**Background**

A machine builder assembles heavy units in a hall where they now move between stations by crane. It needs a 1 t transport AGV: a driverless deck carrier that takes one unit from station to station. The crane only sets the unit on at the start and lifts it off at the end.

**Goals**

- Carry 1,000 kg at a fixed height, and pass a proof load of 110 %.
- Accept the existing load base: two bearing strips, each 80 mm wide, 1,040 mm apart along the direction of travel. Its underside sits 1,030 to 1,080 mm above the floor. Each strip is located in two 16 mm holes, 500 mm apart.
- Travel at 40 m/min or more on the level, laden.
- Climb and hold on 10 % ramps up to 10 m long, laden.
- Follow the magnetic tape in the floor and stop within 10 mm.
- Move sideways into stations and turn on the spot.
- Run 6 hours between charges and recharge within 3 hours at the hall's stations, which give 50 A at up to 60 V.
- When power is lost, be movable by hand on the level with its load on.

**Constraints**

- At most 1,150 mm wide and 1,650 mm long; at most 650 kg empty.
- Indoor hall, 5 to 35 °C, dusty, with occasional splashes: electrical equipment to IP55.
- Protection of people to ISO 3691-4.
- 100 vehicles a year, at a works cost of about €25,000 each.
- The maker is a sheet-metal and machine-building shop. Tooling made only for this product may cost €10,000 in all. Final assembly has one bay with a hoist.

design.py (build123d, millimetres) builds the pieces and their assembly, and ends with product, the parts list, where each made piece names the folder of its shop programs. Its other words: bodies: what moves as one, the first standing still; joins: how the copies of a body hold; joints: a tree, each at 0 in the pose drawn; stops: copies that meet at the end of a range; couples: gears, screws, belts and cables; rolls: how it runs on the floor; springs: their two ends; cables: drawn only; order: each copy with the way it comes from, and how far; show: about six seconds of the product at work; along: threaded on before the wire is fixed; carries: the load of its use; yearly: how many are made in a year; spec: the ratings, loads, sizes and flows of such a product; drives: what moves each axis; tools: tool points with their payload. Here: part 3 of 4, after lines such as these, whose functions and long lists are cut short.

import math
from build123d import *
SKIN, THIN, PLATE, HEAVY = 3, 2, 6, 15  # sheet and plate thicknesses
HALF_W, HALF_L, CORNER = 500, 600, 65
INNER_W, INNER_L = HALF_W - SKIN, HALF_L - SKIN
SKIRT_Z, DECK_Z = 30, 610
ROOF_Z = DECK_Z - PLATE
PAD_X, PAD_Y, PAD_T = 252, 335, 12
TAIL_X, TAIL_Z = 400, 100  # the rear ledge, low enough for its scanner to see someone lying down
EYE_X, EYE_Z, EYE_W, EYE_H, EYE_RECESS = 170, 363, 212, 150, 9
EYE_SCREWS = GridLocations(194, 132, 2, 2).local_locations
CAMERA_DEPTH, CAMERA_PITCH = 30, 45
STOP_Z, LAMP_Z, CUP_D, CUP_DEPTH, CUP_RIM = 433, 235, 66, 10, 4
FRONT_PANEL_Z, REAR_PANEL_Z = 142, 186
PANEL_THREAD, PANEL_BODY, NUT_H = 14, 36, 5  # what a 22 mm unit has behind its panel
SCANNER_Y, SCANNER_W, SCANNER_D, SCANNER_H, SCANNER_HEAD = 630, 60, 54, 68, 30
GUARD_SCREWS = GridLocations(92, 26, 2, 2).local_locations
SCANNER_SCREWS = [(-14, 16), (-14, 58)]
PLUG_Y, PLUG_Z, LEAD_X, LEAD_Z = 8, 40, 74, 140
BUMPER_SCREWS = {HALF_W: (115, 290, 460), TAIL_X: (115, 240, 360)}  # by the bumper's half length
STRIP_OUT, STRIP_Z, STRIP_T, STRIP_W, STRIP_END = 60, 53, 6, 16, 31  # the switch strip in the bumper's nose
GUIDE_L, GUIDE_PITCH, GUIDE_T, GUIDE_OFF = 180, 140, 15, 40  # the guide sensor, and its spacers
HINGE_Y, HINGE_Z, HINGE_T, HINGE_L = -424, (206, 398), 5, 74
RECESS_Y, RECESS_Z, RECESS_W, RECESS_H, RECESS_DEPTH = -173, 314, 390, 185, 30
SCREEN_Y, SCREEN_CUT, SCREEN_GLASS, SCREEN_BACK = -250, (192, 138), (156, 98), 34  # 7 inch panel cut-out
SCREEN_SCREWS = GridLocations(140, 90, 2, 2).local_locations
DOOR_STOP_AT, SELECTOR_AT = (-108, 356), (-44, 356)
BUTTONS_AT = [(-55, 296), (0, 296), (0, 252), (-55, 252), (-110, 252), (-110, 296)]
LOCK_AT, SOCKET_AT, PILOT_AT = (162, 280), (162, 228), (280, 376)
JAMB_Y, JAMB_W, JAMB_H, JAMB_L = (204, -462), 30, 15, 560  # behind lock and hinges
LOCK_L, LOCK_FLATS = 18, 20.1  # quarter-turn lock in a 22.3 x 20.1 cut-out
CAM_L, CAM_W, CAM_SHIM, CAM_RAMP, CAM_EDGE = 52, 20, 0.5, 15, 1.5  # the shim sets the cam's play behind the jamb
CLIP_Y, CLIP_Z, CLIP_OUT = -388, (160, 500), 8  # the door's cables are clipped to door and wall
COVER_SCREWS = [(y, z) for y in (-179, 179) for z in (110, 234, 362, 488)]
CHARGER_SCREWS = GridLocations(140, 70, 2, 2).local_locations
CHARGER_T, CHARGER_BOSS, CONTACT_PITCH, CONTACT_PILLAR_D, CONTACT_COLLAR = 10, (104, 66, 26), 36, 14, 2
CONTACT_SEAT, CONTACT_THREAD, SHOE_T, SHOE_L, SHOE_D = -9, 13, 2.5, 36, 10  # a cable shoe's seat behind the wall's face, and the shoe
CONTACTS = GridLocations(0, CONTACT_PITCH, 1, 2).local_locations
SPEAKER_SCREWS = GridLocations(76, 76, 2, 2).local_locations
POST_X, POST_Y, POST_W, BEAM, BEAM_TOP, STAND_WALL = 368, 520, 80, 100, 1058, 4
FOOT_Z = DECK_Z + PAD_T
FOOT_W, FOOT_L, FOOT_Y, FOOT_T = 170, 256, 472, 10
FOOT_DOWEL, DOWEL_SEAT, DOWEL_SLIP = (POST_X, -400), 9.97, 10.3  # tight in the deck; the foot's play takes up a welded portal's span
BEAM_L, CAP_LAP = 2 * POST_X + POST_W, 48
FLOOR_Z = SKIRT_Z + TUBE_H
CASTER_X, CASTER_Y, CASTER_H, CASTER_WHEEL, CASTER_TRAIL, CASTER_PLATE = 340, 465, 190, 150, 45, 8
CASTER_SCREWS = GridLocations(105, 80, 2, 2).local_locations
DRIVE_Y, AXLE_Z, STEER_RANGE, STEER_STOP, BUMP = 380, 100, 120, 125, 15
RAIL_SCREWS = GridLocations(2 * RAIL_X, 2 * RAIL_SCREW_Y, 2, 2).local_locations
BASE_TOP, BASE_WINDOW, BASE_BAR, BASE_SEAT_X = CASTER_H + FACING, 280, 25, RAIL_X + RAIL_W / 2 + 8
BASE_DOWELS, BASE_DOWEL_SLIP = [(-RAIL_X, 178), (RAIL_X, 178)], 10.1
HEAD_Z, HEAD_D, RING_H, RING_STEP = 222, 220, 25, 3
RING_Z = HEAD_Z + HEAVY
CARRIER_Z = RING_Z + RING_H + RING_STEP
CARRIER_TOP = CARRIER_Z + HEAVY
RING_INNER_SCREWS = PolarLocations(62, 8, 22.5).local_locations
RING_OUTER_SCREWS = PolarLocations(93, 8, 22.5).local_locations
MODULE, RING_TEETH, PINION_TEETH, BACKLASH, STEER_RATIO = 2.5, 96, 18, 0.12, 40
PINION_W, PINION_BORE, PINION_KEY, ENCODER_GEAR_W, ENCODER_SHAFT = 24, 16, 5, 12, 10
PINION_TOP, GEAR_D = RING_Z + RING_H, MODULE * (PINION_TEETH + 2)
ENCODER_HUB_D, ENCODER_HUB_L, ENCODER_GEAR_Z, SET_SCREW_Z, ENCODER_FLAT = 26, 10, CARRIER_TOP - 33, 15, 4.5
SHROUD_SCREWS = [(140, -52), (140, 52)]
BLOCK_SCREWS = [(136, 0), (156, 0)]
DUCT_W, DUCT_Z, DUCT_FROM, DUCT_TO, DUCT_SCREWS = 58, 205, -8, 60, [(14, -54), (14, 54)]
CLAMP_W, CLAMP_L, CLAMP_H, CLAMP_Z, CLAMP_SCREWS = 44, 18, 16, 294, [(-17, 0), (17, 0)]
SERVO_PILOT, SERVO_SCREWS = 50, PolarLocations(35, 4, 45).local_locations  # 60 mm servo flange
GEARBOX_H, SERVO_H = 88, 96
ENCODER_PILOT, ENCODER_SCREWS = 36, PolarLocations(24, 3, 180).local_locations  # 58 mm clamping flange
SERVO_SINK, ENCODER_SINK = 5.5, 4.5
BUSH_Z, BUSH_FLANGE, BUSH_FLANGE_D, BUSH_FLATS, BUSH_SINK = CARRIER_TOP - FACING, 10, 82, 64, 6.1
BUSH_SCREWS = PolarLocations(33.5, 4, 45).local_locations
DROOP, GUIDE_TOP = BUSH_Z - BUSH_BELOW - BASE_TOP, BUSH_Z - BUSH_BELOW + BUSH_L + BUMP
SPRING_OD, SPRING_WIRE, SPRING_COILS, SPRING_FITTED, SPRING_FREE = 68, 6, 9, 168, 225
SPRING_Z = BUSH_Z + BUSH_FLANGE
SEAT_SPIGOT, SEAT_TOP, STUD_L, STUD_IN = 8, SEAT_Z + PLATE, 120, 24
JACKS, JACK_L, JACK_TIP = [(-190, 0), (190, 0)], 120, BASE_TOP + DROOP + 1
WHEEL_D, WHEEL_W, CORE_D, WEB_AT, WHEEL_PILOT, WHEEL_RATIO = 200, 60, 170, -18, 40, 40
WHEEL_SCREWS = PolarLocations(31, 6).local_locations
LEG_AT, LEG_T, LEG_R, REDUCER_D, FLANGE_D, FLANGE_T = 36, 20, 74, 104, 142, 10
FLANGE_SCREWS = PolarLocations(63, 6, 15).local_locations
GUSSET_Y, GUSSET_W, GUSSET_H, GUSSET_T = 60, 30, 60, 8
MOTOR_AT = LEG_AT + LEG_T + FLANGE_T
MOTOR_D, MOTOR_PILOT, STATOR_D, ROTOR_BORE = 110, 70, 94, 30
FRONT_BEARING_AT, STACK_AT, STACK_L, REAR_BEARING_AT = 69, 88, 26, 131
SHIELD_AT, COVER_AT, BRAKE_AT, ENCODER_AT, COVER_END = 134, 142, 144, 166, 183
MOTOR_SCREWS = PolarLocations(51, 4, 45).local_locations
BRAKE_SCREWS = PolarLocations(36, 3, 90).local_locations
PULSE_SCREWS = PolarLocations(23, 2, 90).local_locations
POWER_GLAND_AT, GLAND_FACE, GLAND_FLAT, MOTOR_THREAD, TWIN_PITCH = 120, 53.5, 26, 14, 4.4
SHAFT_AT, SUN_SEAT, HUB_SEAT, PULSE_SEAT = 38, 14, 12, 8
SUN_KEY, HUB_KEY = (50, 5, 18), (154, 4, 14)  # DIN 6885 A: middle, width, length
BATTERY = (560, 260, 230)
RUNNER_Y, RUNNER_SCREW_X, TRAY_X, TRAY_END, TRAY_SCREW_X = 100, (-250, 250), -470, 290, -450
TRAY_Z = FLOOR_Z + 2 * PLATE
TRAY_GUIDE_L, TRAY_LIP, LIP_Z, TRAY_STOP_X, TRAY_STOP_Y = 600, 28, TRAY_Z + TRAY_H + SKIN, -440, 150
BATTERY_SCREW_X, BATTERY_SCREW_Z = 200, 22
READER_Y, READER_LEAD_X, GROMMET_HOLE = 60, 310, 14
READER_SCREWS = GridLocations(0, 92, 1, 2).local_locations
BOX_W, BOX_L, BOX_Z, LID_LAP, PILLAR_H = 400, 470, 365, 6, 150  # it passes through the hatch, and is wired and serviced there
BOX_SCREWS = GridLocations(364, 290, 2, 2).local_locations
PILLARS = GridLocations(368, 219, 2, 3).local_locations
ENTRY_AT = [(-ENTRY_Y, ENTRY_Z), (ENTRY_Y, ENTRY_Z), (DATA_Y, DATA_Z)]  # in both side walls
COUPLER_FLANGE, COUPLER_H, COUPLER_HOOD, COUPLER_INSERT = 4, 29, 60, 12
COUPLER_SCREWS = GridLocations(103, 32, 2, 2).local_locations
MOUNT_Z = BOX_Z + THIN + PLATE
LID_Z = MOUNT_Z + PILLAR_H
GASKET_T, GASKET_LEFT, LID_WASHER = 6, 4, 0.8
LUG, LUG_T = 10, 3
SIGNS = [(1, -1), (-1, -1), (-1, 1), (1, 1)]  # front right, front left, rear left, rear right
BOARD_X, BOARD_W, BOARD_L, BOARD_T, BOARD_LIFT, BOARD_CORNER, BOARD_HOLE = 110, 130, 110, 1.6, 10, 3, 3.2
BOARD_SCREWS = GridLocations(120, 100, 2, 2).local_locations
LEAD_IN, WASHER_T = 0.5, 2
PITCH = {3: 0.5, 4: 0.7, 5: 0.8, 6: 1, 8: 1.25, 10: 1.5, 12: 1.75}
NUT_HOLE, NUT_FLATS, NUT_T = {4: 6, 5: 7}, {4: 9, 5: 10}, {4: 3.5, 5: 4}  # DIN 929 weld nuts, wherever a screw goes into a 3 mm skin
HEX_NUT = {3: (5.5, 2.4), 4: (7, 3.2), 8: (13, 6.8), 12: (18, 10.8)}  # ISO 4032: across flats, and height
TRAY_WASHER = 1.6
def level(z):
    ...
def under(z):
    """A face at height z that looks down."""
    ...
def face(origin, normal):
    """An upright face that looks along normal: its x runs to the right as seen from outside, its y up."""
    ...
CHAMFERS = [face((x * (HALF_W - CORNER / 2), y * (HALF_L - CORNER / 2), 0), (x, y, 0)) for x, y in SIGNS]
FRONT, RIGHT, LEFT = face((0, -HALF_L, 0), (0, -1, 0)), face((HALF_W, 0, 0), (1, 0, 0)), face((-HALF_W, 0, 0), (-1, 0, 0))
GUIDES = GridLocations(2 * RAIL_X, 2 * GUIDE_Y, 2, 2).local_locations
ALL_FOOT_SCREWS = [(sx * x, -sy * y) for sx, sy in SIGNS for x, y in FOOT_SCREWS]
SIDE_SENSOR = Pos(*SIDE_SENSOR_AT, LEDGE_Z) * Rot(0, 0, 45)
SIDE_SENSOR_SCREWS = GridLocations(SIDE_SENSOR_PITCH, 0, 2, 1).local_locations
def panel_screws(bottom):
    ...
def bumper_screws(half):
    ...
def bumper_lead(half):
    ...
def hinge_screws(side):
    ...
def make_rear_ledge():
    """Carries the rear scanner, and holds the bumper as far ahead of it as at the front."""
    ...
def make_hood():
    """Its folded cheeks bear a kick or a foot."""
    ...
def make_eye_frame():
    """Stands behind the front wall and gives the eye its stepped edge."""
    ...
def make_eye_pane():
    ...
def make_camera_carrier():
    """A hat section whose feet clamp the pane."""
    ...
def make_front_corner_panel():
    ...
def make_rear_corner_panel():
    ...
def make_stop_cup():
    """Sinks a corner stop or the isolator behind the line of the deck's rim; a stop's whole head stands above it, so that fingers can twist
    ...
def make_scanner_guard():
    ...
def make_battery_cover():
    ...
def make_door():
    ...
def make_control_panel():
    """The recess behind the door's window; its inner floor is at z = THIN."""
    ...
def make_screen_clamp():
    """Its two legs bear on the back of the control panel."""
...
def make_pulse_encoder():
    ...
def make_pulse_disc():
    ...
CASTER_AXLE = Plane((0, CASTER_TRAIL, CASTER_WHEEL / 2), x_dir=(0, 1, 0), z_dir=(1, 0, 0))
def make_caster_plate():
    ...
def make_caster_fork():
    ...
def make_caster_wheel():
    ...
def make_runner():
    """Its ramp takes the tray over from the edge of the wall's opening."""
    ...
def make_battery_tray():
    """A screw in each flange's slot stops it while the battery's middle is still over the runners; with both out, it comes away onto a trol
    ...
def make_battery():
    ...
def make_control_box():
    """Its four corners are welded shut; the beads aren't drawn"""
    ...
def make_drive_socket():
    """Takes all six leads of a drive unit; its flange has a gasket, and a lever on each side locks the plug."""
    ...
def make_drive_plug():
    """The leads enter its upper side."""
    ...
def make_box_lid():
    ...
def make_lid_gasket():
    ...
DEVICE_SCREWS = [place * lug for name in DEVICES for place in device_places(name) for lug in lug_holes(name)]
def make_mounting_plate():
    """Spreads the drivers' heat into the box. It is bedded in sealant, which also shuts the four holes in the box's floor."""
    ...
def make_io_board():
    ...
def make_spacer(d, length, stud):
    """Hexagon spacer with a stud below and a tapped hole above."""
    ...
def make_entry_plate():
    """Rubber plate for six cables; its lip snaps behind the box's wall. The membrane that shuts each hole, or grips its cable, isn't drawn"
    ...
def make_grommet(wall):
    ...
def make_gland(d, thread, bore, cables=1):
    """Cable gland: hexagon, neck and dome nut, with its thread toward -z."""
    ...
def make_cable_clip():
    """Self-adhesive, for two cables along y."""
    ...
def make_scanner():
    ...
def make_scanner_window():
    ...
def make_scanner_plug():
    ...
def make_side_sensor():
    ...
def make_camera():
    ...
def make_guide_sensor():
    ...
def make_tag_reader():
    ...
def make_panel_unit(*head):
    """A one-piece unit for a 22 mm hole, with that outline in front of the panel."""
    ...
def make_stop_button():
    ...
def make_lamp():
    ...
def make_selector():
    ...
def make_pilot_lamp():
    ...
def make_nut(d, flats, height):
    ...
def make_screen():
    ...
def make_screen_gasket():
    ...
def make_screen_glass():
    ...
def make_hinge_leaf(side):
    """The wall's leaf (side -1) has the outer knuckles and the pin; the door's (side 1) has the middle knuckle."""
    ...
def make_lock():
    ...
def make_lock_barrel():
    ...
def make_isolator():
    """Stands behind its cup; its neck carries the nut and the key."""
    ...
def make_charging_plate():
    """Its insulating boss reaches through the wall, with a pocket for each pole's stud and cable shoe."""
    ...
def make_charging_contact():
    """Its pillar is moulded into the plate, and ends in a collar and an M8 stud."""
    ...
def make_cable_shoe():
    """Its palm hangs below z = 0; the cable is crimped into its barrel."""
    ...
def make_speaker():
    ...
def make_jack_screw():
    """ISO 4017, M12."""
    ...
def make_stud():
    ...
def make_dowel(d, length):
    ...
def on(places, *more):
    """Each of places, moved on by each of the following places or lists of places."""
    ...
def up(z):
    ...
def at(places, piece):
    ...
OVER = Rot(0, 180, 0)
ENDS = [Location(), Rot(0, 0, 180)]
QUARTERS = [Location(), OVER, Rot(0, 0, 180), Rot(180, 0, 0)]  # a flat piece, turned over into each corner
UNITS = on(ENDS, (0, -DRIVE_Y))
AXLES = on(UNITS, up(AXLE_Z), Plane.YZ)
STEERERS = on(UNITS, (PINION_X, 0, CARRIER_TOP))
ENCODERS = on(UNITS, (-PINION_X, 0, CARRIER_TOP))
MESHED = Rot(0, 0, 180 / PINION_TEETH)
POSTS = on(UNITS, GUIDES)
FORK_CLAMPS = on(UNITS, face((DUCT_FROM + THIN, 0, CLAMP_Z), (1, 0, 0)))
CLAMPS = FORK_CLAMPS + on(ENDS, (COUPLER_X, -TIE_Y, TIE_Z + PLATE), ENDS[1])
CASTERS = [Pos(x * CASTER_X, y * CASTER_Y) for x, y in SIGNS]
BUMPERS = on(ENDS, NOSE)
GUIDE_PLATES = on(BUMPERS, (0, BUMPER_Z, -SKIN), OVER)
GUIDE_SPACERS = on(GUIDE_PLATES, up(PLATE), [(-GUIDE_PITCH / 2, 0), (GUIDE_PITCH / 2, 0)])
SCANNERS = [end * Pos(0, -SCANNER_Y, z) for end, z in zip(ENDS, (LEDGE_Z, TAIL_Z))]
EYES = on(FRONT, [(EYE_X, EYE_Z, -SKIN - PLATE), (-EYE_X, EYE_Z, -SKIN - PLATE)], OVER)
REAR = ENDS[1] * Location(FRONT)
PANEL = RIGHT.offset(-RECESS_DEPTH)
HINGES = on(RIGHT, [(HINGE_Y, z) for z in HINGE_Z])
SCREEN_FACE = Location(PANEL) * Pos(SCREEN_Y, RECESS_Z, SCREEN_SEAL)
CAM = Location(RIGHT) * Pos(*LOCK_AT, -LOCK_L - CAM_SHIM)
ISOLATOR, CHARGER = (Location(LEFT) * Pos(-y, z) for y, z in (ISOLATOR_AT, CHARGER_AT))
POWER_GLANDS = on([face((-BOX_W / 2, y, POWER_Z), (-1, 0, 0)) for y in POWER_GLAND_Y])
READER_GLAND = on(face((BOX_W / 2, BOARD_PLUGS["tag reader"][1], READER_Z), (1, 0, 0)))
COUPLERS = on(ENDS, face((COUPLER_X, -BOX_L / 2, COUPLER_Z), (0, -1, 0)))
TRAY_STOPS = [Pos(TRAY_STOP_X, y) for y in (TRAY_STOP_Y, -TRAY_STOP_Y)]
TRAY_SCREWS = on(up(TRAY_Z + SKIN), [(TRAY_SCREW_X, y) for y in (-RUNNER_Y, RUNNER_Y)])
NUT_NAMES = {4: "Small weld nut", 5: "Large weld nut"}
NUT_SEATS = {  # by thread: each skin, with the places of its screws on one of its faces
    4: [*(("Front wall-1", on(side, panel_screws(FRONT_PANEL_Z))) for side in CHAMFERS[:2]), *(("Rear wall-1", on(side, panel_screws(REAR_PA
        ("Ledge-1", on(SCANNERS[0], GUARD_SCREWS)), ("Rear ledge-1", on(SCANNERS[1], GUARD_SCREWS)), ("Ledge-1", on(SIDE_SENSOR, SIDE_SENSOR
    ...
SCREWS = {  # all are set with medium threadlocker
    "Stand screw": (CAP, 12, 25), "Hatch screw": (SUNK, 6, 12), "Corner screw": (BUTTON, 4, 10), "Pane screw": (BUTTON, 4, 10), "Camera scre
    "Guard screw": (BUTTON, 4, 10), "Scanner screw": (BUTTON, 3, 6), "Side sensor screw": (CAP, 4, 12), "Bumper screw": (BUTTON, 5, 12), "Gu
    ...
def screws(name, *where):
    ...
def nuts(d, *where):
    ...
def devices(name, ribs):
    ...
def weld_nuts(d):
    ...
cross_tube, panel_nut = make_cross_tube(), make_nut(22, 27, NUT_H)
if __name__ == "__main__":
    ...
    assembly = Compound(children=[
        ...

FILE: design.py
        ENDS[1] * make_rear_ledge(),  # Rear ledge-1
        *at(ENDS, make_hood()),  # Hood
        *weld_nuts(4),  # Small weld nut
        *weld_nuts(5),  # Large weld nut
        *at(on(on(FRONT, (LEAD_X, LEAD_Z)) + on(REAR, (LEAD_X, TAIL_Z + PLUG_Z)), up(-SKIN), OVER), make_grommet(SKIN)),  # Wall grommet
        Location(LEFT) * make_battery_cover(),  # Battery cover-1
        *screws("Cover screw", LEFT, up(THIN), COVER_SCREWS),  # Cover screw
        # Eyes
        *at([EYES[0] * up(-PLATE / 2) * OVER, EYES[1] * up(-PLATE / 2)], make_eye_frame()),  # Eye frame
        *at(EYES, make_eye_pane()),  # Eye pane
        *at(on(EYES, up(SKIN)), make_camera_carrier()),  # Camera carrier
        *at(on(EYES, up(SKIN + CAMERA_DEPTH)), make_camera()),  # Camera
        *screws("Pane screw", EYES, up(SKIN + THIN), EYE_SCREWS),  # Pane screw
        *screws("Camera screw", EYES, up(SKIN + CAMERA_DEPTH + THIN), [(-CAMERA_PITCH / 2, 0), (CAMERA_PITCH / 2, 0)]),  # Camera screw
        # Corners
        *at(on(CHAMFERS[:2]), make_front_corner_panel()),  # Front corner panel
        *at(on(CHAMFERS[2:]), make_rear_corner_panel()),  # Rear corner panel
        *at([*on(CHAMFERS, (0, STOP_Z, THIN)), ISOLATOR], make_stop_cup()),  # Stop cup
        *at(on(CHAMFERS, (0, STOP_Z, THIN - CUP_DEPTH)) + on(PANEL, DOOR_STOP_AT), make_stop_button()),  # Stop button
        *at(on(CHAMFERS, (0, STOP_Z, THIN - CUP_DEPTH - SKIN - NUT_H)) + on(PANEL, up(-THIN - NUT_H), DOOR_STOP_AT), panel_nut),  # Stop nut
        *at(on(CHAMFERS, (0, LAMP_Z, THIN)), make_lamp()),  # Lamp
        *at(on(CHAMFERS, (0, LAMP_Z, -NUT_H)), panel_nut),  # Lamp nut
        *screws("Corner screw", on(CHAMFERS[:2], panel_screws(FRONT_PANEL_Z)) + on(CHAMFERS[2:], panel_screws(REAR_PANEL_Z)), up(THIN)),  # Corner screw
        # Scanners and floor sensors
        *at(SCANNERS, make_scanner_guard()),  # Scanner guard
        *at(SCANNERS, make_scanner()),  # Scanner
        *at(on(SCANNERS, up(THIN + SCANNER_H)), make_scanner_window()),  # Scanner window
        *at(on(SCANNERS, face((SCANNER_W / 2, PLUG_Y, PLUG_Z), (1, 0, 0))), make_scanner_plug()),  # Scanner plug
        *screws("Scanner screw", SCANNERS, [face((side * (SCANNER_W / 2 + THIN), y, z), (side, 0, 0)) for side in (1, -1) for y, z in SCANNER_SCREWS]),  # Scanner screw
        *screws("Guard screw", SCANNERS, up(THIN), GUARD_SCREWS),  # Guard screw
        SIDE_SENSOR * make_side_sensor(),  # Side sensor-1
        *screws("Side sensor screw", SIDE_SENSOR, up(5), SIDE_SENSOR_SCREWS),  # Side sensor screw
        *at(GUIDE_PLATES, make_guide_plate()),  # Guide plate
        *at(GUIDE_SPACERS, make_spacer(4, GUIDE_OFF, 5)),  # Guide spacer
        *at(on(GUIDE_PLATES, up(PLATE + GUIDE_OFF)), make_guide_sensor()),  # Guide sensor
        *screws("Guide sensor screw", GUIDE_SPACERS, up(GUIDE_OFF + GUIDE_T - 4)),  # Guide sensor screw
        Pos(0, READER_Y, FLOOR_Z) * make_tag_reader(),  # Tag reader-1
        *screws("Reader screw", Pos(0, READER_Y, FLOOR_Z - LUG_T), READER_SCREWS, OVER),  # Reader screw
        Pos(READER_LEAD_X, READER_Y, FLOOR_Z + PLATE) * make_grommet(PLATE),  # Floor grommet-1
        # Bumpers
        BUMPERS[0] * make_front_bumper_rail(),  # Front bumper rail-1
        BUMPERS[1] * make_rear_bumper_rail(),  # Rear bumper rail-1
        BUMPERS[0] * make_front_bumper(),  # Front bumper-1
        BUMPERS[1] * make_rear_bumper(),  # Rear bumper-1
        BUMPERS[0] * Pos(0, STRIP_Z, STRIP_OUT) * make_switch_strip(HALF_W),  # Front switch strip-1
        BUMPERS[1] * Pos(0, STRIP_Z, STRIP_OUT) * make_switch_strip(TAIL_X),  # Rear switch strip-1
        *at([place * Pos(side * (half - SKIN / 2), 0) for place, half in zip(BUMPERS, BUMPER_SCREWS) for side in (1, -1)], make_bumper_cap()),  # Bumper cap
        *at([place * Pos(*bumper_lead(half), -SKIN) * OVER for place, half in zip(BUMPERS, BUMPER_SCREWS)], make_grommet(2 * SKIN)),  # Bumper grommet
        *screws("Bumper screw", on(BUMPERS[0], bumper_screws(HALF_W)) + on(BUMPERS[1], bumper_screws(TAIL_X)), up(SKIN)),  # Bumper screw
        # Control door
        Location() * make_door(),  # Door-1
        Location(PANEL) * Pos(RECESS_Y, RECESS_Z, -THIN) * make_control_panel(),  # Control panel-1
        SCREEN_FACE * make_screen(),  # Screen-1
        SCREEN_FACE * make_screen_gasket(),  # Screen gasket-1
        SCREEN_FACE * make_screen_glass(),  # Screen glass-1
        *at(on(SCREEN_FACE, [(p.position.X, 0, -SCREEN_BACK) for p in SCREEN_SCREWS[::2]]), make_screen_clamp()),  # Screen clamp
        *screws("Screen screw", SCREEN_FACE, up(-SCREEN_BACK - THIN), SCREEN_SCREWS, OVER),  # Screen screw
        Location(PANEL) * Pos(*SELECTOR_AT) * make_selector(),  # Selector-1
        *at(on(PANEL, BUTTONS_AT), make_panel_unit((29, 0), (29, 8), (27, 10), (23, 10), (22, 13))),  # Button
        *at(on(PANEL, up(-THIN - NUT_H), [*BUTTONS_AT, SELECTOR_AT]), panel_nut),  # Button nut
        Location(RIGHT) * Pos(*SOCKET_AT) * make_panel_unit((30, 0), (30, 3), (26, 3), (26, 9), (23, 11)),  # Service socket-1
        Location(RIGHT) * Pos(*LOCK_AT) * make_lock(),  # Lock-1
        Location(RIGHT) * Pos(*LOCK_AT) * make_lock_barrel(),  # Lock barrel-1
        *at(on(RIGHT, up(-SKIN - NUT_H), [LOCK_AT, SOCKET_AT]), panel_nut),  # Door nut
        CAM * make_ring(12, 18, CAM_SHIM, 0.05),  # Cam shim-1
        CAM * make_lock_cam(),  # Lock cam-1
        CAM * up(-SKIN - WASHER_T) * make_ring(5.3, 15, WASHER_T, 0.2),  # Cam washer-1
        *screws("Cam screw", CAM, up(-SKIN - WASHER_T), OVER),  # Cam screw
        *at([Pos(INNER_W - JAMB_H / 2, y, (SKIRT_Z + ROOF_Z) / 2) * Rot(0, 0, 90) for y in JAMB_Y], make_jamb()),  # Jamb
        *at(on(RIGHT, [(CLIP_Y, z, -SKIN) for z in CLIP_Z], OVER), make_cable_clip()),  # Cable clip
        *at(HINGES, make_hinge_leaf(-1)),  # Wall leaf
        *at(HINGES, make_hinge_leaf(1)),  # Door leaf
        *screws("Hinge screw", RIGHT, up(HINGE_T), hinge_screws(1) + hinge_screws(-1)),  # Hinge screw
        Location(RIGHT) * Pos(*PILOT_AT) * make_pilot_lamp(),  # Pilot lamp-1
        Location(RIGHT) * Pos(*PILOT_AT, -SKIN - 4) * make_nut(8, 13, 4),  # Pilot nut-1
        # Left side and rear wall
        ISOLATOR * up(-CUP_DEPTH - SKIN) * make_isolator(),  # Isolator-1
        ISOLATOR * up(-CUP_DEPTH) * panel_nut,  # Isolator nut-1
        CHARGER * make_charging_plate(),  # Charging plate-1
        *at(on(CHARGER, CONTACTS), make_charging_contact()),  # Charging contact
        *at(on(CHARGER, CONTACTS, up(CONTACT_SEAT)), make_cable_shoe()),  # Cable shoe
        *nuts(8, CHARGER, CONTACTS, up(CONTACT_SEAT - SHOE_T), OVER),  # Contact nut
        *screws("Charger screw", CHARGER, up(CHARGER_T), CHARGER_SCREWS),  # Charger screw
        REAR * Pos(-EYE_X, EYE_Z, -SKIN) * make_speaker(),  # Speaker-1
        *screws("Speaker screw", REAR, (-EYE_X, EYE_Z), SPEAKER_SCREWS),  # Speaker screw
        REAR * Pos(EYE_X, EYE_Z) * make_panel_unit((50, 0), (48, 14), (40, 20)),  # Antenna-1
        REAR * Pos(EYE_X, EYE_Z, -SKIN - NUT_H) * panel_nut,  # Antenna nut-1
        # Stand
        *at(on(up(FOOT_Z + FOOT_T / 2), QUARTERS), make_foot()),  # Foot
        *at([Pos(x * POST_X, y * POST_Y, (FOOT_Z + FOOT_T + BEAM_TOP - BEAM) / 2) for x, y in SIGNS], make_post()),  # Post
        *at(on(ENDS, (0, -POST_Y, BEAM_TOP - BEAM / 2), Rot(0, 90, 0) * Rot(0, 0, -90)), make_beam()),  # Beam
        *at([Pos(x * BEAM_L / 2, y * POST_Y, BEAM_TOP) * Rot(0, 0, 90 - 90 * x) for x, y in SIGNS], make_beam_cap()),  # Beam cap
        *at([Pos(x * FOOT_DOWEL[0], -y * FOOT_DOWEL[1], DECK_Z) for x, y in SIGNS], make_dowel(10, PAD_T + FOOT_T)),  # Stand dowel
        *screws("Stand screw", up(FOOT_Z + FOOT_T), ALL_FOOT_SCREWS),  # Stand screw
        # Suspension
        *at(on(UNITS, up(BASE_TOP)), make_drive_base()),  # Drive base
        *at(on(UNITS, BASE_DOWELS, up(BASE_TOP - 11)), make_dowel(10, 22)),  # Base dowel
        *at(on(UNITS, up(BASE_TOP - HEAVY - WASHER_T), RAIL_SCREWS), make_ring(10.5, 20, WASHER_T, 0.2)),  # Rail washer
        *screws("Rail screw", UNITS, up(BASE_TOP - HEAVY - WASHER_T), RAIL_SCREWS, OVER),  # Rail screw
        *at(POSTS, make_guide_post()),  # Guide post
        *screws("Post screw", POSTS, up(BASE_TOP - HEAVY), OVER),  # Post screw
        *at(on(POSTS, up(BUSH_Z)), make_ball_bushing()),  # Ball bushing
        *screws("Bushing screw", POSTS, up(SPRING_Z - BUSH_SINK), BUSH_SCREWS),  # Bushing screw
        *at(on(POSTS, up(GUIDE_TOP - STUD_IN + STUD_L)), make_stud()),  # Seat stud
        *at(on(POSTS, up(GUIDE_TOP)), make_bump_washer()),  # Bump washer
        *nuts(12, POSTS, up(GUIDE_TOP + PLATE)),  # Bump nut
        *at(on(POSTS, up(SPRING_Z)), make_spring()),  # Spring
        *at(POSTS, make_spring_seat()),  # Spring seat
        *nuts(12, POSTS, up(SEAT_TOP)),  # Seat nut
        *nuts(12, POSTS, up(SEAT_TOP + HEX_NUT[12][1])),  # Seat lock nut
        *at(on(UNITS, up(CARRIER_Z)), make_carrier()),  # Carrier
        *at(on(UNITS, JACKS, up(JACK_TIP + JACK_L)), make_jack_screw()),  # Jack screw
        *nuts(12, UNITS, JACKS, up(CARRIER_TOP)),  # Jack nut
        # Steering
        *at(on(UNITS, up(RING_Z)), make_slewing_hub()),  # Slewing hub
        *at(on(UNITS, up(RING_Z)), make_slewing_gear()),  # Slewing gear
        *screws("Hub screw", UNITS, up(CARRIER_TOP), RING_INNER_SCREWS),  # Hub screw

        *screws("Fork screw", UNITS, up(HEAD_Z), RING_OUTER_SCREWS, OVER),  # Fork screw
        *at(on(UNITS, up(HEAD_Z)), make_fork_head()),  # Fork head
        *at(AXLES, make_fork_leg()),  # Fork leg
        *at(on(UNITS, [(LEG_AT + LEG_T, y, HEAD_Z) for y in (-GUSSET_Y, GUSSET_Y)]), make_gusset()),  # Gusset
        *at(STEERERS, make_steering_reducer()),  # Steering reducer
        *at(on(STEERERS, MESHED), make_steering_output()),  # Steering output
        *at(STEERERS, make_steering_input()),  # Steering sun
        *screws("Reducer screw", STEERERS, up(SERVO_SINK - HEAVY), SERVO_SCREWS, OVER),  # Reducer screw
        *at(on(STEERERS, up(GEARBOX_H)), make_steering_motor()),  # Steering motor
        *at(on(STEERERS, up(GEARBOX_H)), make_steering_rotor()),  # Steering rotor
        *screws("Servo screw", STEERERS, up(GEARBOX_H + 8), SERVO_SCREWS),  # Servo screw
        *at(on(STEERERS, up(PINION_TOP - CARRIER_TOP), MESHED), make_pinion()),  # Pinion
        *at(on(STEERERS, up(PINION_TOP - CARRIER_TOP - PINION_W - WASHER_T)), make_ring(6.6, 22, WASHER_T, 0.2)),  # Pinion washer
        *screws("Pinion screw", STEERERS, up(PINION_TOP - CARRIER_TOP - PINION_W - WASHER_T), OVER),  # Pinion screw
        *at(ENCODERS, make_angle_encoder()),  # Angle encoder
        *at(on(ENCODERS, MESHED), make_angle_encoder_shaft()),  # Angle encoder shaft
        *screws("Angle encoder screw", ENCODERS, up(ENCODER_SINK - HEAVY), ENCODER_SCREWS, OVER),  # Angle encoder screw
        *at(on(ENCODERS, up(ENCODER_GEAR_Z - CARRIER_TOP), MESHED), make_encoder_gear()),  # Encoder gear
        *screws("Gear set screw", ENCODERS, MESHED, face((-ENCODER_FLAT - SCREWS["Gear set screw"][2], 0, ENCODER_GEAR_Z + SET_SCREW_Z - CARRIER_TOP), (-1, 0, 0))),  # Gear set screw
        *at(on(UNITS, up(CARRIER_Z), ENDS), make_gear_shroud()),  # Gear shroud
        *screws("Shroud screw", UNITS, up(CARRIER_Z - THIN), ENDS, SHROUD_SCREWS, OVER),  # Shroud screw
        *at(on(UNITS, BLOCK), make_stop_block()),  # Stop block
        *screws("Block screw", UNITS, BLOCK, BLOCK_SCREWS, up(CARRIER_TOP)),  # Block screw
        *at(UNITS, make_cable_duct()),  # Cable duct
        *screws("Duct screw", UNITS, up(HEAD_Z - THIN), DUCT_SCREWS, OVER),  # Duct screw
        *at(CLAMPS, make_cable_clamp()),  # Cable clamp
        *screws("Clamp screw", CLAMPS, up(CLAMP_H), CLAMP_SCREWS),  # Clamp screw
        *nuts(3, FORK_CLAMPS, up(-THIN), CLAMP_SCREWS, OVER),  # Clamp nut
        # Traction
        *at(AXLES, make_tyre()),  # Tyre
        *at(AXLES, make_wheel_core()),  # Wheel core
        *screws("Wheel screw", AXLES, up(-WHEEL_W / 2), WHEEL_SCREWS, OVER),  # Wheel screw
        *at(AXLES, make_wheel_reducer()),  # Wheel reducer
        *at(AXLES, make_wheel_flange()),  # Wheel flange
        *at(AXLES, make_wheel_sun()),  # Wheel sun
        *at(AXLES, make_motor_housing()),  # Motor housing
        *screws("Flange screw", AXLES, up(MOTOR_AT + FLANGE_T), FLANGE_SCREWS),  # Flange screw
        *at(AXLES, make_stator()),  # Stator
        *at(on(AXLES, up(STACK_AT)), make_ring(ROTOR_BORE, 55, STACK_L)),  # Magnet rotor
        *at(AXLES, make_rotor_shaft()),  # Rotor shaft
        *at(AXLES, make_key(SUN_SEAT, *SUN_KEY)),  # Sun key
        *at(AXLES, make_key(HUB_SEAT, *HUB_KEY)),  # Brake key
        *at(on(AXLES, up(MOTOR_AT - 3)), make_ring(17, 30, 5)),  # Shaft seal
        *at(on(AXLES, up(FRONT_BEARING_AT)), make_ring(17, 22.8, 10)),  # Front bearing inner
        *at(on(AXLES, up(FRONT_BEARING_AT)), make_ring(22.85, 35, 10)),  # Front bearing outer
        *at(on(AXLES, up(REAR_BEARING_AT)), make_ring(15, 20.4, 9)),  # Rear bearing inner
        *at(on(AXLES, up(REAR_BEARING_AT)), make_ring(20.45, 32, 9)),  # Rear bearing outer
        *at(AXLES, make_end_shield()),  # End shield
        *at(AXLES, make_brake()),  # Brake
        *at(AXLES, make_brake_disc()),  # Brake disc
        *screws("Brake screw", AXLES, up(ENCODER_AT), BRAKE_SCREWS),  # Brake screw
        *at(AXLES, make_pulse_encoder()),  # Pulse encoder
        *at(AXLES, make_pulse_disc()),  # Pulse disc
        *screws("Pulse encoder screw", AXLES, up(ENCODER_AT + 2), PULSE_SCREWS),  # Pulse encoder screw
        *at(AXLES, make_brake_cover()),  # Brake cover
        *screws("Motor screw", AXLES, up(COVER_END), MOTOR_SCREWS),  # Motor screw
        *at(on(AXLES, HOUSING_GLAND, (0, POWER_GLAND_AT)), make_gland(16, 6, 9)),  # Motor gland
        *at(on(AXLES, COVER_GLAND, (0, ENCODER_AT)), make_gland(16, 6, 4, 2)),  # Twin gland
        # Casters
        *at(CASTERS, make_caster_plate()),  # Caster plate
        *at(CASTERS, make_caster_fork()),  # Caster fork
        *at(on(CASTERS, CASTER_AXLE), make_caster_wheel()),  # Caster wheel
        *screws("Caster screw", CASTERS, up(CASTER_H - CASTER_PLATE), CASTER_SCREWS, OVER),  # Caster screw
        # Battery
        *at([Pos(0, y, FLOOR_Z + PLATE) for y in (-RUNNER_Y, RUNNER_Y)], make_runner()),  # Runner
        *screws("Runner screw", up(TRAY_Z), [(x, y) for x in RUNNER_SCREW_X for y in (-RUNNER_Y, RUNNER_Y)]),  # Runner screw
        up(TRAY_Z) * make_battery_tray(),  # Battery tray-1
        up(TRAY_Z + SKIN) * make_battery(),  # Battery-1
        *screws("Battery screw", up(TRAY_Z + SKIN + BATTERY_SCREW_Z), [face((x, side * (BATTERY[1] / 2 + SKIN), 0), (0, side, 0)) for side in (-1, 1) for x in (-BATTERY_SCREW_X, BATTERY_SCREW_X)]),  # Battery screw
        *at(TRAY_SCREWS, make_ring(6.4, 12, TRAY_WASHER, 0.2)),  # Tray washer
        *screws("Tray screw", TRAY_SCREWS, up(TRAY_WASHER)),  # Tray screw
        *screws("Tray stop screw", TRAY_STOPS, up(LIP_Z + SKIN + NUT_T[5])),  # Tray stop screw
        # Control box
        up(BOX_Z) * make_control_box(),  # Control box-1
        up(MOUNT_Z) * make_mounting_plate(),  # Mounting plate-1
        *screws("Box screw", up(MOUNT_Z), BOX_SCREWS),  # Box screw
        *at(on([face((way * BOX_W / 2, y, z), (way, 0, 0)) for way in (1, -1) for y, z in ENTRY_AT]), make_entry_plate()),  # Entry plate
        *at(COUPLERS, make_drive_socket()),  # Drive socket
        *at(COUPLERS, make_drive_plug()),  # Drive plug
        *screws("Socket screw", COUPLERS, up(COUPLER_FLANGE), COUPLER_SCREWS),  # Socket screw
        *nuts(4, COUPLERS, up(-THIN), COUPLER_SCREWS, OVER),  # Socket nut
        *at(POWER_GLANDS, make_gland(16, 8, 9)),  # Power gland
        *at(READER_GLAND, make_gland(16, 8, 5)),  # Reader gland
        *at(on(POWER_GLANDS + READER_GLAND, up(-THIN - NUT_H)), make_nut(16, 20, NUT_H)),  # Gland nut
        *devices("Traction driver", 12),  # Traction driver
        *devices("Steering driver", 12),  # Steering driver
        *devices("Terminal block", 11),  # Terminal block
        *devices("Fuse", 2),  # Fuse
        *devices("Contactor", 1),  # Contactor
        *devices("Busbar", 1),  # Busbar
        *devices("Precharge relay", 1),  # Precharge relay
        *devices("Brake chopper", 9),  # Brake chopper
        *devices("Converter", 8),  # Converter
        *devices("Controller", 9),  # Controller
        *devices("Safety controller", 4),  # Safety controller
        *devices("Network switch", 1),  # Network switch
        *devices("Radio", 2),  # Radio
        *screws("Device screw", up(MOUNT_Z + LUG_T), DEVICE_SCREWS),  # Device screw
        *at(on(Pos(BOARD_X, 0, MOUNT_Z), BOARD_SCREWS), make_spacer(3, BOARD_LIFT, 5)),  # Board spacer
        Pos(BOARD_X, 0, MOUNT_Z + BOARD_LIFT) * make_io_board(),  # IO board-1
        *screws("Board screw", Pos(BOARD_X, 0, MOUNT_Z + BOARD_LIFT + BOARD_T), BOARD_SCREWS),  # Board screw
        *at(on(up(MOUNT_Z), PILLARS), make_spacer(4, PILLAR_H, 5)),  # Lid pillar
        up(LID_Z) * make_lid_gasket(),  # Lid gasket-1
        up(LID_Z + THIN) * Rot(180, 0, 0) * make_box_lid(),  # Box lid-1
        *at(on(up(LID_Z + THIN), PILLARS), make_ring(4.3, 9, LID_WASHER, 0.1)),  # Lid washer
        *screws("Lid screw", up(LID_Z + THIN + LID_WASHER), PILLARS),  # Lid screw
    ])


# ---------------------------------------------------------------- Pieces
def made(name, material="mild steel S235", finish=None, **more):
    return {name: {"folder": name.lower().replace(" ", "_"), "material": material, **({"finish": finish} if finish else {}), **more}}


def bought(name, what, finish, grams, *threads, material=None):
    return {name: {"bought": what, "finish": finish, "grams": grams, **({"threads": [t for some in threads for t in some]} if threads else {}), **({"material": material} if material else {})}}


def tapped(plane, places, d, depth, pitch=None, male=False):
    """Threads that start on plane and run against its normal."""
    return [{"male": male, "d": d, "pitch": pitch or PITCH[d], "from": list(p.position), "to": list((p * up(-depth)).position)} for p in on(plane, places)]


def stud(d, length, pitch, top=0):
    return tapped(level(top), (0, 0), d, length, pitch, male=True)


def nut(name, d, pitch, height=NUT_H):
    return bought(name, f"thin lock nut M{d} x {pitch}", "zinc steel", d // 2, tapped(level(height), (0, 0), d, height, pitch))


RED, WHITE, GREY, BLACK = "#d01f36 paint", "#f1efe8 paint", "dark grey paint", "black plastic"
ALU, ALU_SHEET = "aluminium 6061-T6", "aluminium 5052-H32"
PANEL_STUD = stud(22, PANEL_THREAD, 1.5)
SLEWING = "four-point slewing ring 90 x 245, sealed, with 96 teeth of module 2.5"
STEERING_REDUCER, WHEEL_REDUCER = "planetary reducer 60 mm, 40:1, 44 N m", "planetary wheel reducer 40:1, 200 N m, with tapered roller bearings and lip seal"
SERVO, MOTOR = "servo motor 48 V 200 W 0.64 N m 3000 rpm with encoder", "frameless brushless motor 48 V 750 W 2.4 N m 3000 rpm"
BRAKE, PULSE, ABSOLUTE = "spring-applied brake 24 V 5 N m", "sine-cosine kit encoder, 1024 periods, SIL 2", "absolute multi-turn encoder 58 mm, CANopen Safety"
WHEEL = "hub-fitting drive wheel 200 x 60, polyurethane 93 Shore A cast on an iron core, 900 kg"
CASTER, HINGE, LOCK = "swivel caster 150 x 50, polyurethane, 600 kg", "cabinet hinge 44 x 74, 180 degrees", "quarter-turn lock, 22 mm, with O-ring"
SCANNER, SCREEN, CHARGER_UNIT = "safety laser scanner 24 V 4 W, 270 degrees, with switched fields", "7 inch touch panel 24 V 7 W", "charging contact plate, two poles, 60 V 50 A"
COUPLER = "heavy-duty connector, size 16 B, IP65, keyed, with modules for 40 A and for signals"
PAINTED = {
    RED: ["Floor", "Sill", "Mid upright", "End upright", "Cross tube", "Top rail", "Caster pad", "Mirrored caster pad", "Box rail", "Tie bar", "Tray guide", "Home stop", "Deck", "Long rim", "Short rim", "Deck pad", "Hatch seat",
          "Front wall", "Rear wall", "Rear skirt", "Right wall", "Left wall", "Ledge", "Rear ledge", "Hood",
          "Battery cover", "Eye frame", "Front corner panel", "Rear corner panel", "Scanner guard", "Door", "Control panel", "Jamb"],
    WHITE: ["Foot", "Post", "Beam", "Beam cap"],
    GREY: ["Fork head", "Fork leg", "Gusset"],
    "#701420 paint": ["Stop cup"],
    "black paint": ["Camera carrier"],
    "zinc steel": ["Screen clamp", "Lock cam", "Drive base", "Carrier", "Bump washer", "Spring seat", "Gear shroud", "Stop block", "Cable duct", "Battery tray"],
}
PIECES = [
    *(made(name, finish=finish) for finish, names in PAINTED.items() for name in names),
    made("Hatch", ALU_SHEET, RED), made("Eye pane", "acrylic", "#2a2022 plastic"),
    *(made(name, "rubber EPDM", "#2c2c2e rubber") for name in ("Front bumper", "Rear bumper", "Bumper cap")),
    *(made(name, "aluminium 6063-T6") for name in ("Front bumper rail", "Rear bumper rail")),
    *(made(name, ALU) for name in ("Guide plate", "Mounting plate", "Motor housing", "End shield", "Brake cover")),
    *(made(name, ALU_SHEET, "black paint") for name in ("Control box", "Box lid")),  # the coat radiates the sealed box's heat
    made("Guide post", "hardened shaft steel", "steel"), made("Spring", "spring steel", "blackened steel"),
    made("Pinion", "alloy steel 42CrMo4", "blackened steel"), made("Rotor shaft", "alloy steel 42CrMo4"),
    made("Encoder gear", "acetal (POM)", "white plastic"), made("Runner", "acetal (POM)", "white plastic"), made("Lid gasket", "foam", "black foam"), made("IO board", "FR4", "green"),
    *({name: {"bought": f"{standard} M{d}x{length}", "finish": "zinc steel"}} for name, (standard, d, length) in SCREWS.items()),
    {name: {"bought": "ISO2338 10x22"} for name in ("Stand dowel", "Base dowel")}, {"Lid washer": {"bought": "NYLON M4"}},
    {name: {"bought": size, "finish": "zinc steel"} for name, size in {
        "Rail washer": "ISO7089 M10", "Tray washer": "ISO7089 M6", "Seat stud": f"ROD M12x{STUD_L}", "Jack screw": f"ISO4017 M12x{JACK_L}", "Contact nut": "ISO4032 M8", "Socket nut": "ISO4032 M4", "Clamp nut": "ISO4032 M3",
        **dict.fromkeys(("Bump nut", "Seat nut", "Seat lock nut", "Jack nut"), "ISO4032 M12")}.items()},
    bought("Ball bushing", "flanged linear ball bushing 30 x 52 x 182, triple length, sealed, two cages of 2750 N static", "steel", 1560),
    bought("Cable clamp", "cable clamp block for leads of 9, 4 and 4", BLACK, 14, material="PP"),
    bought("Drive socket", COUPLER, "grey paint", 260), bought("Drive plug", COUPLER, "grey paint", 300),
    {f"{end} bearing {ring}": {"bought": f"BEARING {size}"} for end, size in (("Front", 6003), ("Rear", 6002)) for ring in ("inner", "outer")},
    *(nut(name, 22, 1.5) for name in ("Stop nut", "Lamp nut", "Button nut", "Door nut", "Isolator nut", "Antenna nut")), nut("Gland nut", 16, 1.5), nut("Pilot nut", 8, 1, 4),
    *(bought(name, f"hexagon weld nut DIN 929 M{d}", RED, d / 3, tapped(level(NUT_T[d]), (0, 0), d, NUT_T[d] + 0.6), material="mild steel S235") for d, name in NUT_NAMES.items()),
    bought("Cam shim", "shim ring DIN 988 12 x 18 x 0.5", "steel", 0.5), bought("Cable clip", "self-adhesive cable clip 20 x 20", "white plastic", 2, material="PA6"),
    bought("Pinion washer", "DIN 440 washer 6.6 x 22", "zinc steel", 5), bought("Cam washer", "DIN 7349 thick washer 5.3 x 15 x 2", "zinc steel", 2.5),
    bought("Sun key", "parallel key DIN 6885 A 5 x 5 x 18", "steel", 3), bought("Brake key", "parallel key DIN 6885 A 4 x 4 x 14", "steel", 2),
    bought("Shaft seal", "radial shaft seal 17 x 30 x 5", "black rubber", 3, material="rubber NBR"),
    bought("Slewing hub", SLEWING, "steel", 2200, tapped(level(RING_H + RING_STEP), RING_INNER_SCREWS, 8, 20)),
    bought("Slewing gear", SLEWING, "steel", 5300, tapped(under(0), RING_OUTER_SCREWS, 8, 20)),
    bought("Steering reducer", STEERING_REDUCER, "aluminium", 800, tapped(under(0), SERVO_SCREWS, 5, 10), tapped(level(GEARBOX_H), SERVO_SCREWS, 5, 12)),
    bought("Steering output", STEERING_REDUCER, "steel", 350, tapped(under(PINION_TOP - CARRIER_TOP - PINION_W + 0.5), (0, 0), 6, 16)),
    bought("Steering sun", STEERING_REDUCER, "steel", 120),
    bought("Steering motor", SERVO, "black paint", 800), bought("Steering rotor", SERVO, "steel", 250),
    bought("Angle encoder", ABSOLUTE, "aluminium", 270, tapped(under(0), ENCODER_SCREWS, 4, 8)), bought("Angle encoder shaft", ABSOLUTE, "steel", 40),
    bought("Tyre", WHEEL, "#b5622b rubber", 620, material="TPU"), bought("Wheel core", WHEEL, GREY, 3400, material="cast iron"),
    bought("Wheel reducer", WHEEL_REDUCER, "blackened steel", 3000), bought("Wheel flange", WHEEL_REDUCER, "steel", 1700, tapped(under(WEB_AT), WHEEL_SCREWS, 8, 18)), bought("Wheel sun", WHEEL_REDUCER, "steel", 80),
    bought("Stator", MOTOR, "copper", 1100), bought("Magnet rotor", MOTOR, "steel", 380),
    bought("Brake", BRAKE, "zinc steel", 700, tapped(level(ENCODER_AT), PULSE_SCREWS, 3, 8)), bought("Brake disc", BRAKE, "dark grey plastic", 80),
    bought("Pulse encoder", PULSE, BLACK, 20), bought("Pulse disc", PULSE, "aluminium", 4),
    bought("Motor gland", "cable gland M16 x 1.5, short thread", "chrome", 20, stud(16, 6, 1.5)), bought("Twin gland", "cable gland M16 x 1.5, short thread, insert for two cables of 4", "chrome", 20, stud(16, 6, 1.5)),
    *(bought(name, "cable gland M16 x 1.5 for 4.5 to 10, with sealing ring", BLACK, 8, stud(16, 8, 1.5)) for name in ("Reader gland", "Power gland")),
    bought("Caster plate", CASTER, "zinc steel", 1400), bought("Caster fork", CASTER, "zinc steel", 2100), bought("Caster wheel", CASTER, "#b5622b plastic", 2600),
    bought("Battery", "LiFePO4 battery 51.2 V 100 Ah with protection board, thermistor and CAN port", "#27486e paint", 42000,
           *(tapped(face((0, side * BATTERY[1] / 2, 0), (0, side, 0)), [(x, BATTERY_SCREW_Z) for x in (-BATTERY_SCREW_X, BATTERY_SCREW_X)], 6, 12) for side in (-1, 1))),
    bought("Traction driver", "servo driver 48 V 25 A, 60 A peak, CANopen, with brake output, encoder output and safe torque off", "black paint", 550),
    bought("Steering driver", "servo driver 48 V 10 A, 20 A peak, CANopen, with safe torque off", "black paint", 450),
    bought("Terminal block", "plug-in terminal block, 24 V 8 A, 12 ways on three levels", "#3f8f4f plastic", 120),
    bought("Fuse", "fuse holder 80 V with an 80 A main fuse and a 10 A branch fuse", BLACK, 90), bought("Contactor", "DC contactor 48 V 100 A with mirror contact, coil 24 V", BLACK, 350),
    bought("Busbar", "two-pole distribution block 125 A with five branch fuses of 30 A", "grey plastic", 200), bought("Converter", "DC converter 48 V to 24 V 240 W", "aluminium", 450),
    bought("Controller", "navigation controller 24 V 10 W, CAN and Ethernet", "#27486e paint", 450),
    bought("Precharge relay", "precharge relay 48 V with a resistor of 47 ohm 25 W, coil 24 V", BLACK, 110), bought("Brake chopper", "brake chopper 60 V with a resistor of 2.4 ohm, 1.5 kW for 5 s", "aluminium", 380),
    bought("Safety controller", "modular safety controller 24 V 8 W, PL d, with 24 inputs, 12 outputs, switch strip and motion modules", "yellow plastic", 620),
    bought("Network switch", "Ethernet switch 24 V 5 W, eight ports with PoE", "grey plastic", 330), bought("Radio", "Wi-Fi client 24 V 5 W, PoE", "grey plastic", 180),
    bought("Guide spacer", "hexagon spacer M4 x 40, male and female", "brass", 13, stud(4, 5, 0.7), tapped(level(GUIDE_OFF), (0, 0), 4, 9)),
    bought("Board spacer", "hexagon spacer M3 x 10, male and female", "brass", 2, stud(3, 5, 0.5), tapped(level(BOARD_LIFT), (0, 0), 3, 7)),
    bought("Lid pillar", "hexagon spacer M4 x 150, male and female", "zinc steel", 50, stud(4, 5, 0.7), tapped(level(PILLAR_H), (0, 0), 4, 9)),
    bought("Entry plate", "membrane cable entry plate, six ways, IP65", "grey rubber", 20, material="TPE"),
    bought("Wall grommet", "grommet 14 x 3", "black rubber", 1, material="rubber EPDM"),
    *(bought(name, "grommet 14 x 6", "black rubber", 2, material="rubber EPDM") for name in ("Floor grommet", "Bumper grommet")),
    bought("Scanner", SCANNER, "#4a4448 plastic", 200, *(tapped(face((side * SCANNER_W / 2, 0, 0), (side, 0, 0)), [(side * y, z) for y, z in SCANNER_SCREWS], 3, 6) for side in (-1, 1)),
           tapped(Plane.YZ.offset(SCANNER_W / 2), (PLUG_Y, PLUG_Z), 12, 9, 1)),
    bought("Scanner window", SCANNER, "#1c1214 plastic", 50), bought("Scanner plug", "keyed M12 plug, 17 poles", BLACK, 15, stud(12, 8, 1)),
    bought("Side sensor", "photoelectric sensor 24 V with foot", BLACK, 45),
    bought("Camera", "3D camera 4 W, PoE", BLACK, 75, tapped(Plane.XY, [(-CAMERA_PITCH / 2, 0), (CAMERA_PITCH / 2, 0)], 3, 6)),
    bought("Guide sensor", "magnetic guide sensor 24 V, 16 points", BLACK, 220), bought("Tag reader", "RFID tag reader 24 V", BLACK, 300),
    bought("Front switch strip", "safety switch strip 16 x 6, 994 long, 8.2 kilohm, end lead with M8 plug", "yellow rubber", 110),
    bought("Rear switch strip", "safety switch strip 16 x 6, 794 long, 8.2 kilohm, end lead with M8 plug", "yellow rubber", 90),
    bought("Stop button", "emergency stop button 22 mm, two break contacts", "#a81f1f plastic", 45, PANEL_STUD),
    bought("Lamp", "LED signal lamp 64 mm, 24 V 2 W", "#f4ffd0 plastic", 60, PANEL_STUD),
    bought("Button", "lit push button 22 mm, 24 V", "#f2eefa plastic", 25, PANEL_STUD), bought("Selector", "mode selector switch 22 mm", BLACK, 30, PANEL_STUD),
    bought("Service socket", "pendant socket 22 mm with cap", BLACK, 25, PANEL_STUD), bought("Antenna", "Wi-Fi puck antenna", BLACK, 70, PANEL_STUD),
    bought("Pilot lamp", "LED pilot lamp 8 mm, 24 V", "chrome", 6, stud(8, 20, 1)),
    bought("Screen", SCREEN, "#a9a5a3 plastic", 520, tapped(under(-SCREEN_BACK), SCREEN_SCREWS, 4, 9)), bought("Screen glass", SCREEN, "#6d7074 plastic", 60),
    bought("Screen gasket", "foam gasket 3 mm for a 7 inch panel", "black foam", 2, material="foam"),
    bought("Wall leaf", HINGE, "stainless steel", 65), bought("Door leaf", HINGE, "stainless steel", 55),
    bought("Lock", LOCK, "chrome", 40, stud(22, LOCK_L - 0.2, 1.5)), bought("Lock barrel", LOCK, BLACK, 25, tapped(under(-LOCK_L - SKIN), (0, 0), 5, 11)),
    bought("Isolator", "battery isolator switch 60 V 100 A, IP67, with terminal boots", BLACK, 180, stud(22, 12, 1.5, 12)),
    bought("Charging plate", CHARGER_UNIT, BLACK, 330), bought("Charging contact", CHARGER_UNIT, "copper", 125, stud(8, CONTACT_THREAD, PITCH[8], CONTACT_SEAT)),
    bought("Cable shoe", "tubular cable lug 16 mm2 for M8, with shrink sleeve", "copper", 12),
    bought("Speaker", "voice alarm speaker 24 V 5 W", BLACK, 220, tapped(Plane.XY, SPEAKER_SCREWS, 4, 8)),
]


# ---------------------------------------------------------------- What moves, and what is joined
def one(name, k=1):
    return f"{name}-{k}"


def batch(name, count, k=1):
    """The k-th run of count copies."""
    return [one(name, n + 1) for n in range((k - 1) * count, k * count)]


def of(k, *names):
    """Unit k's copies of each name, or of each (name, copies in a unit)."""
    return [copy for name in names for copy in (batch(*name, k) if isinstance(name, tuple) else [one(name, k)])]


def join(how, first, *others):
    return [[first, other, how] for other in others]


def hinge(name, base, place, axis, **more):
    return {"name": name, "type": "hinge", "on": base, "moves": name, "at": list(place.position), "axis": axis, **more}


X, Y, Z = Vector(1, 0, 0), Vector(0, 1, 0), Vector(0, 0, 1)
END_NAMES, CORNER_NAMES = ["front", "rear"], ["front right", "front left", "rear left", "rear right"]
bodies = {"frame": ["Floor-1"]}
joints, joins, stops, couples, springs, drives = [], [], [], [], [], []

for k, (end, unit, axle, steerer, encoder) in enumerate(zip(END_NAMES, UNITS, AXLES, STEERERS, ENCODERS), 1):
    lift, steer, wheel, rotor, pinion, servo, gauge = (f"{end} {name}" for name in ("suspension", "steering", "wheel", "rotor", "pinion", "servo", "encoder"))
    bodies |= {
        lift: of(k, "Carrier", ("Ball bushing", 4), ("Bushing screw", 16), "Slewing hub", ("Hub screw", 8), "Steering reducer", ("Reducer screw", 4), "Steering motor", ("Servo screw", 4), "Angle encoder", ("Angle encoder screw", 3),
                 ("Gear shroud", 2), ("Shroud screw", 4), "Stop block", ("Block screw", 2), ("Jack screw", 2), ("Jack nut", 2)),
        steer: of(k, "Slewing gear", "Fork head", "Fork leg", ("Gusset", 2), ("Fork screw", 8), "Wheel reducer", "Motor housing", ("Flange screw", 6), "Stator", "Shaft seal", "Front bearing outer", "Rear bearing outer",
                  "End shield", "Brake", ("Brake screw", 3), "Pulse encoder", ("Pulse encoder screw", 2), "Brake cover", ("Motor screw", 4), "Motor gland", "Twin gland",
                  "Cable duct", ("Duct screw", 2), "Cable clamp", ("Clamp screw", 2), ("Clamp nut", 2)),
        wheel: of(k, "Tyre", "Wheel core", "Wheel flange", ("Wheel screw", 6)),
        rotor: of(k, "Rotor shaft", "Magnet rotor", "Wheel sun", "Sun key", "Brake key", "Front bearing inner", "Rear bearing inner", "Brake disc", "Pulse disc"),
        pinion: of(k, "Pinion", "Steering output", "Pinion washer", "Pinion screw"),
        servo: of(k, "Steering rotor", "Steering sun"),
        gauge: of(k, "Encoder gear", "Angle encoder shaft", "Gear set screw"),
    }
    joints += [
        {"name": lift, "type": "slide", "on": "frame", "moves": lift, "at": list((unit * up(CARRIER_Z)).position), "axis": Z, "range": [-DROOP, BUMP]},
        hinge(steer, lift, unit * up(PINION_TOP - RING_H / 2), Z, range=[-STEER_RANGE, STEER_RANGE]),
        hinge(wheel, steer, axle, X), hinge(rotor, steer, axle * up(STACK_AT), X),
        hinge(pinion, lift, steerer, Z), hinge(servo, lift, steerer * up(GEARBOX_H), Z), hinge(gauge, lift, encoder, Z),
    ]
    post = 4 * k
    stops += [{"joint": lift, "at": -DROOP, "between": [one("Ball bushing", post), one("Drive base", k)]}, {"joint": lift, "at": BUMP, "between": [one("Ball bushing", post), one("Bump washer", post)]}]
    couples += [
        {"follows": rotor, "drive": wheel, "ratio": WHEEL_RATIO, "between": of(k, "Wheel sun", "Wheel flange"), "unit": True},
        {"follows": pinion, "drive": steer, "ratio": -RING_TEETH / PINION_TEETH, "between": of(k, "Pinion", "Slewing gear")},
        {"follows": gauge, "drive": steer, "ratio": -RING_TEETH / PINION_TEETH, "between": of(k, "Encoder gear", "Slewing gear")},
        {"follows": servo, "drive": pinion, "ratio": STEER_RATIO, "between": of(k, "Steering sun", "Steering output"), "unit": True},
    ]
    springs += [{"copy": copy, "from": ["frame", list((place * up(SPRING_Z + SPRING_FITTED)).position)], "to": [lift, list((place * up(SPRING_Z)).position)]} for copy, place in zip(batch("Spring", 4, k), on(unit, GUIDES))]
    drives += [
        {"joint": wheel, "by": of(k, "Stator", "Magnet rotor"), "rated": 86, "peak": 200, "speed": 450, "brake": True},  # 2.4 N m x 40 x 0.9
        {"joint": steer, "by": of(k, "Steering motor", "Steering rotor"), "rated": 109, "peak": 200, "speed": 60},  # 0.64 N m x 213 x 0.8
    ]
    joins += [
        *join("press", one("Drive base", k), *batch("Base dowel", 2, k)),
        *join("weld", one("Fork head", k), *of(k, "Fork leg", ("Gusset", 2))), *join("weld", one("Fork leg", k), *batch("Gusset", 2, k)),
        *join("press", *of(k, "Motor housing", "Shaft seal")), *join("glue", *of(k, "Motor housing", "Stator", "Front bearing outer")), *join("glue", *of(k, "End shield", "Rear bearing outer")),
        *join("press", *of(k, "Rotor shaft", "Front bearing inner", "Rear bearing inner")), *join("glue", *of(k, "Rotor shaft", "Magnet rotor", "Pulse disc")),
    ]

for k, (corner, place) in enumerate(zip(CORNER_NAMES, CASTERS), 1):
    swivel, roller = f"{corner} swivel", f"{corner} caster"
    bodies |= {swivel: [one("Caster fork", k)], roller: [one("Caster wheel", k)]}
    joints += [hinge(swivel, "frame", place * up(CASTER_H - 17), Z), hinge(roller, swivel, place * Location(CASTER_AXLE), X)]

bodies |= {
    "door": ["Door-1", "Control panel-1", "Screen-1", "Screen glass-1", "Screen gasket-1", "Selector-1", "Stop button-5", "Stop nut-5", "Service socket-1", "Lock-1", "Cable clip-1",
             *of(1, ("Screen clamp", 2), ("Screen screw", 4), ("Button", 6), ("Button nut", 7), ("Door nut", 2), ("Door leaf", 2), ("Hinge screw", 4), ("Large weld nut", 4))],
    "lock": ["Lock barrel-1", "Cam shim-1", "Lock cam-1", "Cam washer-1", "Cam screw-1"],
}
joints += [
    hinge("door", "frame", HINGES[0] * up(HINGE_T), -Z, range=[0, 180], after={"lock": 90}),
    hinge("lock", "door", Location(RIGHT) * Pos(*LOCK_AT), X, range=[0, 90], holds_by=["Lock-1", "Lock barrel-1"]),  # by the drag of the lock's own O-ring, which isn't drawn
]
stops += [
    {"joint": "door", "at": 0, "between": ["Door-1", "Jamb-1"]}, {"joint": "door", "at": 180, "between": ["Door leaf-1", "Wall leaf-1"]},
    *({"joint": "lock", "at": angle, "between": ["Lock barrel-1", "Lock-1"]} for angle in (0, 90)),
]

# The frame has MAG fillet and butt welds, the skins are stitched to it, and the weld nuts are projection welded.
nut_rows = []  # skin, its nuts on one face, and the way in which they come from inside
for d, seats in NUT_SEATS.items():
    copies = iter(batch(NUT_NAMES[d], sum(len(places) for _, places in seats)))
    nut_rows += [(skin, [next(copies) for _ in places], -Plane(places[0]).z_dir) for skin, places in seats]
joins += [pair for skin, copies, _ in nut_rows for pair in join("weld", skin, *copies)]
for k, (x, y) in enumerate(SIGNS, 1):
    side, end = 1 + (x < 0), 1 + (y > 0)
    inner, outer, top = batch("Cross tube", 3, end)
    joins += [
        *join("weld", one("Mid upright", k), one("Sill", side), one("Top rail", side), inner, one("Box rail", end)), *join("weld", one("Top rail", side), one("Tie bar", end)),
        *join("weld", one("End upright", k), one("Top rail", side), outer, top),
        *join("weld", one("Caster pad" if x * y < 0 else "Mirrored caster pad", end), inner, outer, one("Front wall" if y < 0 else "Rear wall")),
        *join("weld", one("Deck pad", k), "Deck-1"), *join("press", one("Deck pad", k), one("Stand dowel", k)),
        *join("weld", one("Post", k), one("Foot", k), one("Beam", end)), *join("weld", one("Beam cap", k), one("Beam", end)),
        *join("glue", one("Stop cup", k), one("Front corner panel", k) if y < 0 else one("Rear corner panel", k - 2)),
        *join("glue", one("Bumper cap", k), one("Front bumper" if y < 0 else "Rear bumper")),
    ]
joins += [
    *join("weld", "Floor-1", "Sill-1", "Sill-2", "Right wall-1", "Left wall-1", "Tray guide-1", "Tray guide-2", "Home stop-1"),
    *join("weld", "Deck-1", "Top rail-1", "Top rail-2", "Long rim-1", "Short rim-1", "Hatch seat-1"), *join("weld", "Long rim-1", "Short rim-1"),
    *join("weld", "Front wall-1", "Right wall-1", "Left wall-1", "Ledge-1", "Hood-1", "Eye frame-1", "Eye frame-2", "Top rail-1", "Top rail-2"),
    *join("weld", "Rear wall-1", "Right wall-1", "Left wall-1", "Rear skirt-1", "Hood-2", "Top rail-1", "Top rail-2"),
    *join("weld", "Ledge-1", "Right wall-1", "Left wall-1"),
    *join("weld", "Rear skirt-1", "Rear ledge-1", "Right wall-1", "Left wall-1"), *join("weld", "Right wall-1", *batch("Jamb", 2)), *join("weld", "Door-1", "Control panel-1"),
    *join("glue", "Box lid-1", "Lid gasket-1"), *join("snap", "Control box-1", *batch("Entry plate", 6)),
    *join("glue", "Screen-1", "Screen glass-1", "Screen gasket-1"), *join("glue", "Left wall-1", "Stop cup-5"), *join("glue", "Door-1", "Cable clip-1"), *join("glue", "Right wall-1", "Cable clip-2"),
    *join("snap", "Front wall-1", "Wall grommet-1"), *join("snap", "Rear skirt-1", "Wall grommet-2"),
    *join("snap", "Floor-1", "Floor grommet-1"),
    *join("snap", "Front bumper rail-1", "Bumper grommet-1"), *join("snap", "Rear bumper rail-1", "Bumper grommet-2"),
]


# ---------------------------------------------------------------- Order of assembly
def put(copies, way=None, travel=80):
    copies = [copies] if isinstance(copies, str) else copies
    return {"put": copies, **({"from": list(way), "travel": travel} if way is not None else {})}


def thread_in(copies, *moves):
    return {**put(copies), "path": [list(move) for move in moves]}


def group(name, steps, way, travel):
    return [{"group": name, "steps": steps}, put("@" + name, way, travel)]


def with_nuts(skin, way=None):
    return [put(skin, way), *(put(copies, inward, 10) for seat, copies, inward in nut_rows if seat == skin)]


def through_bay(inward, side):
    """The way out for what sits behind an end wall: inward, toward the middle, and down through the empty drive bay."""
    return inward * 200, X * side * -120, Z * -500
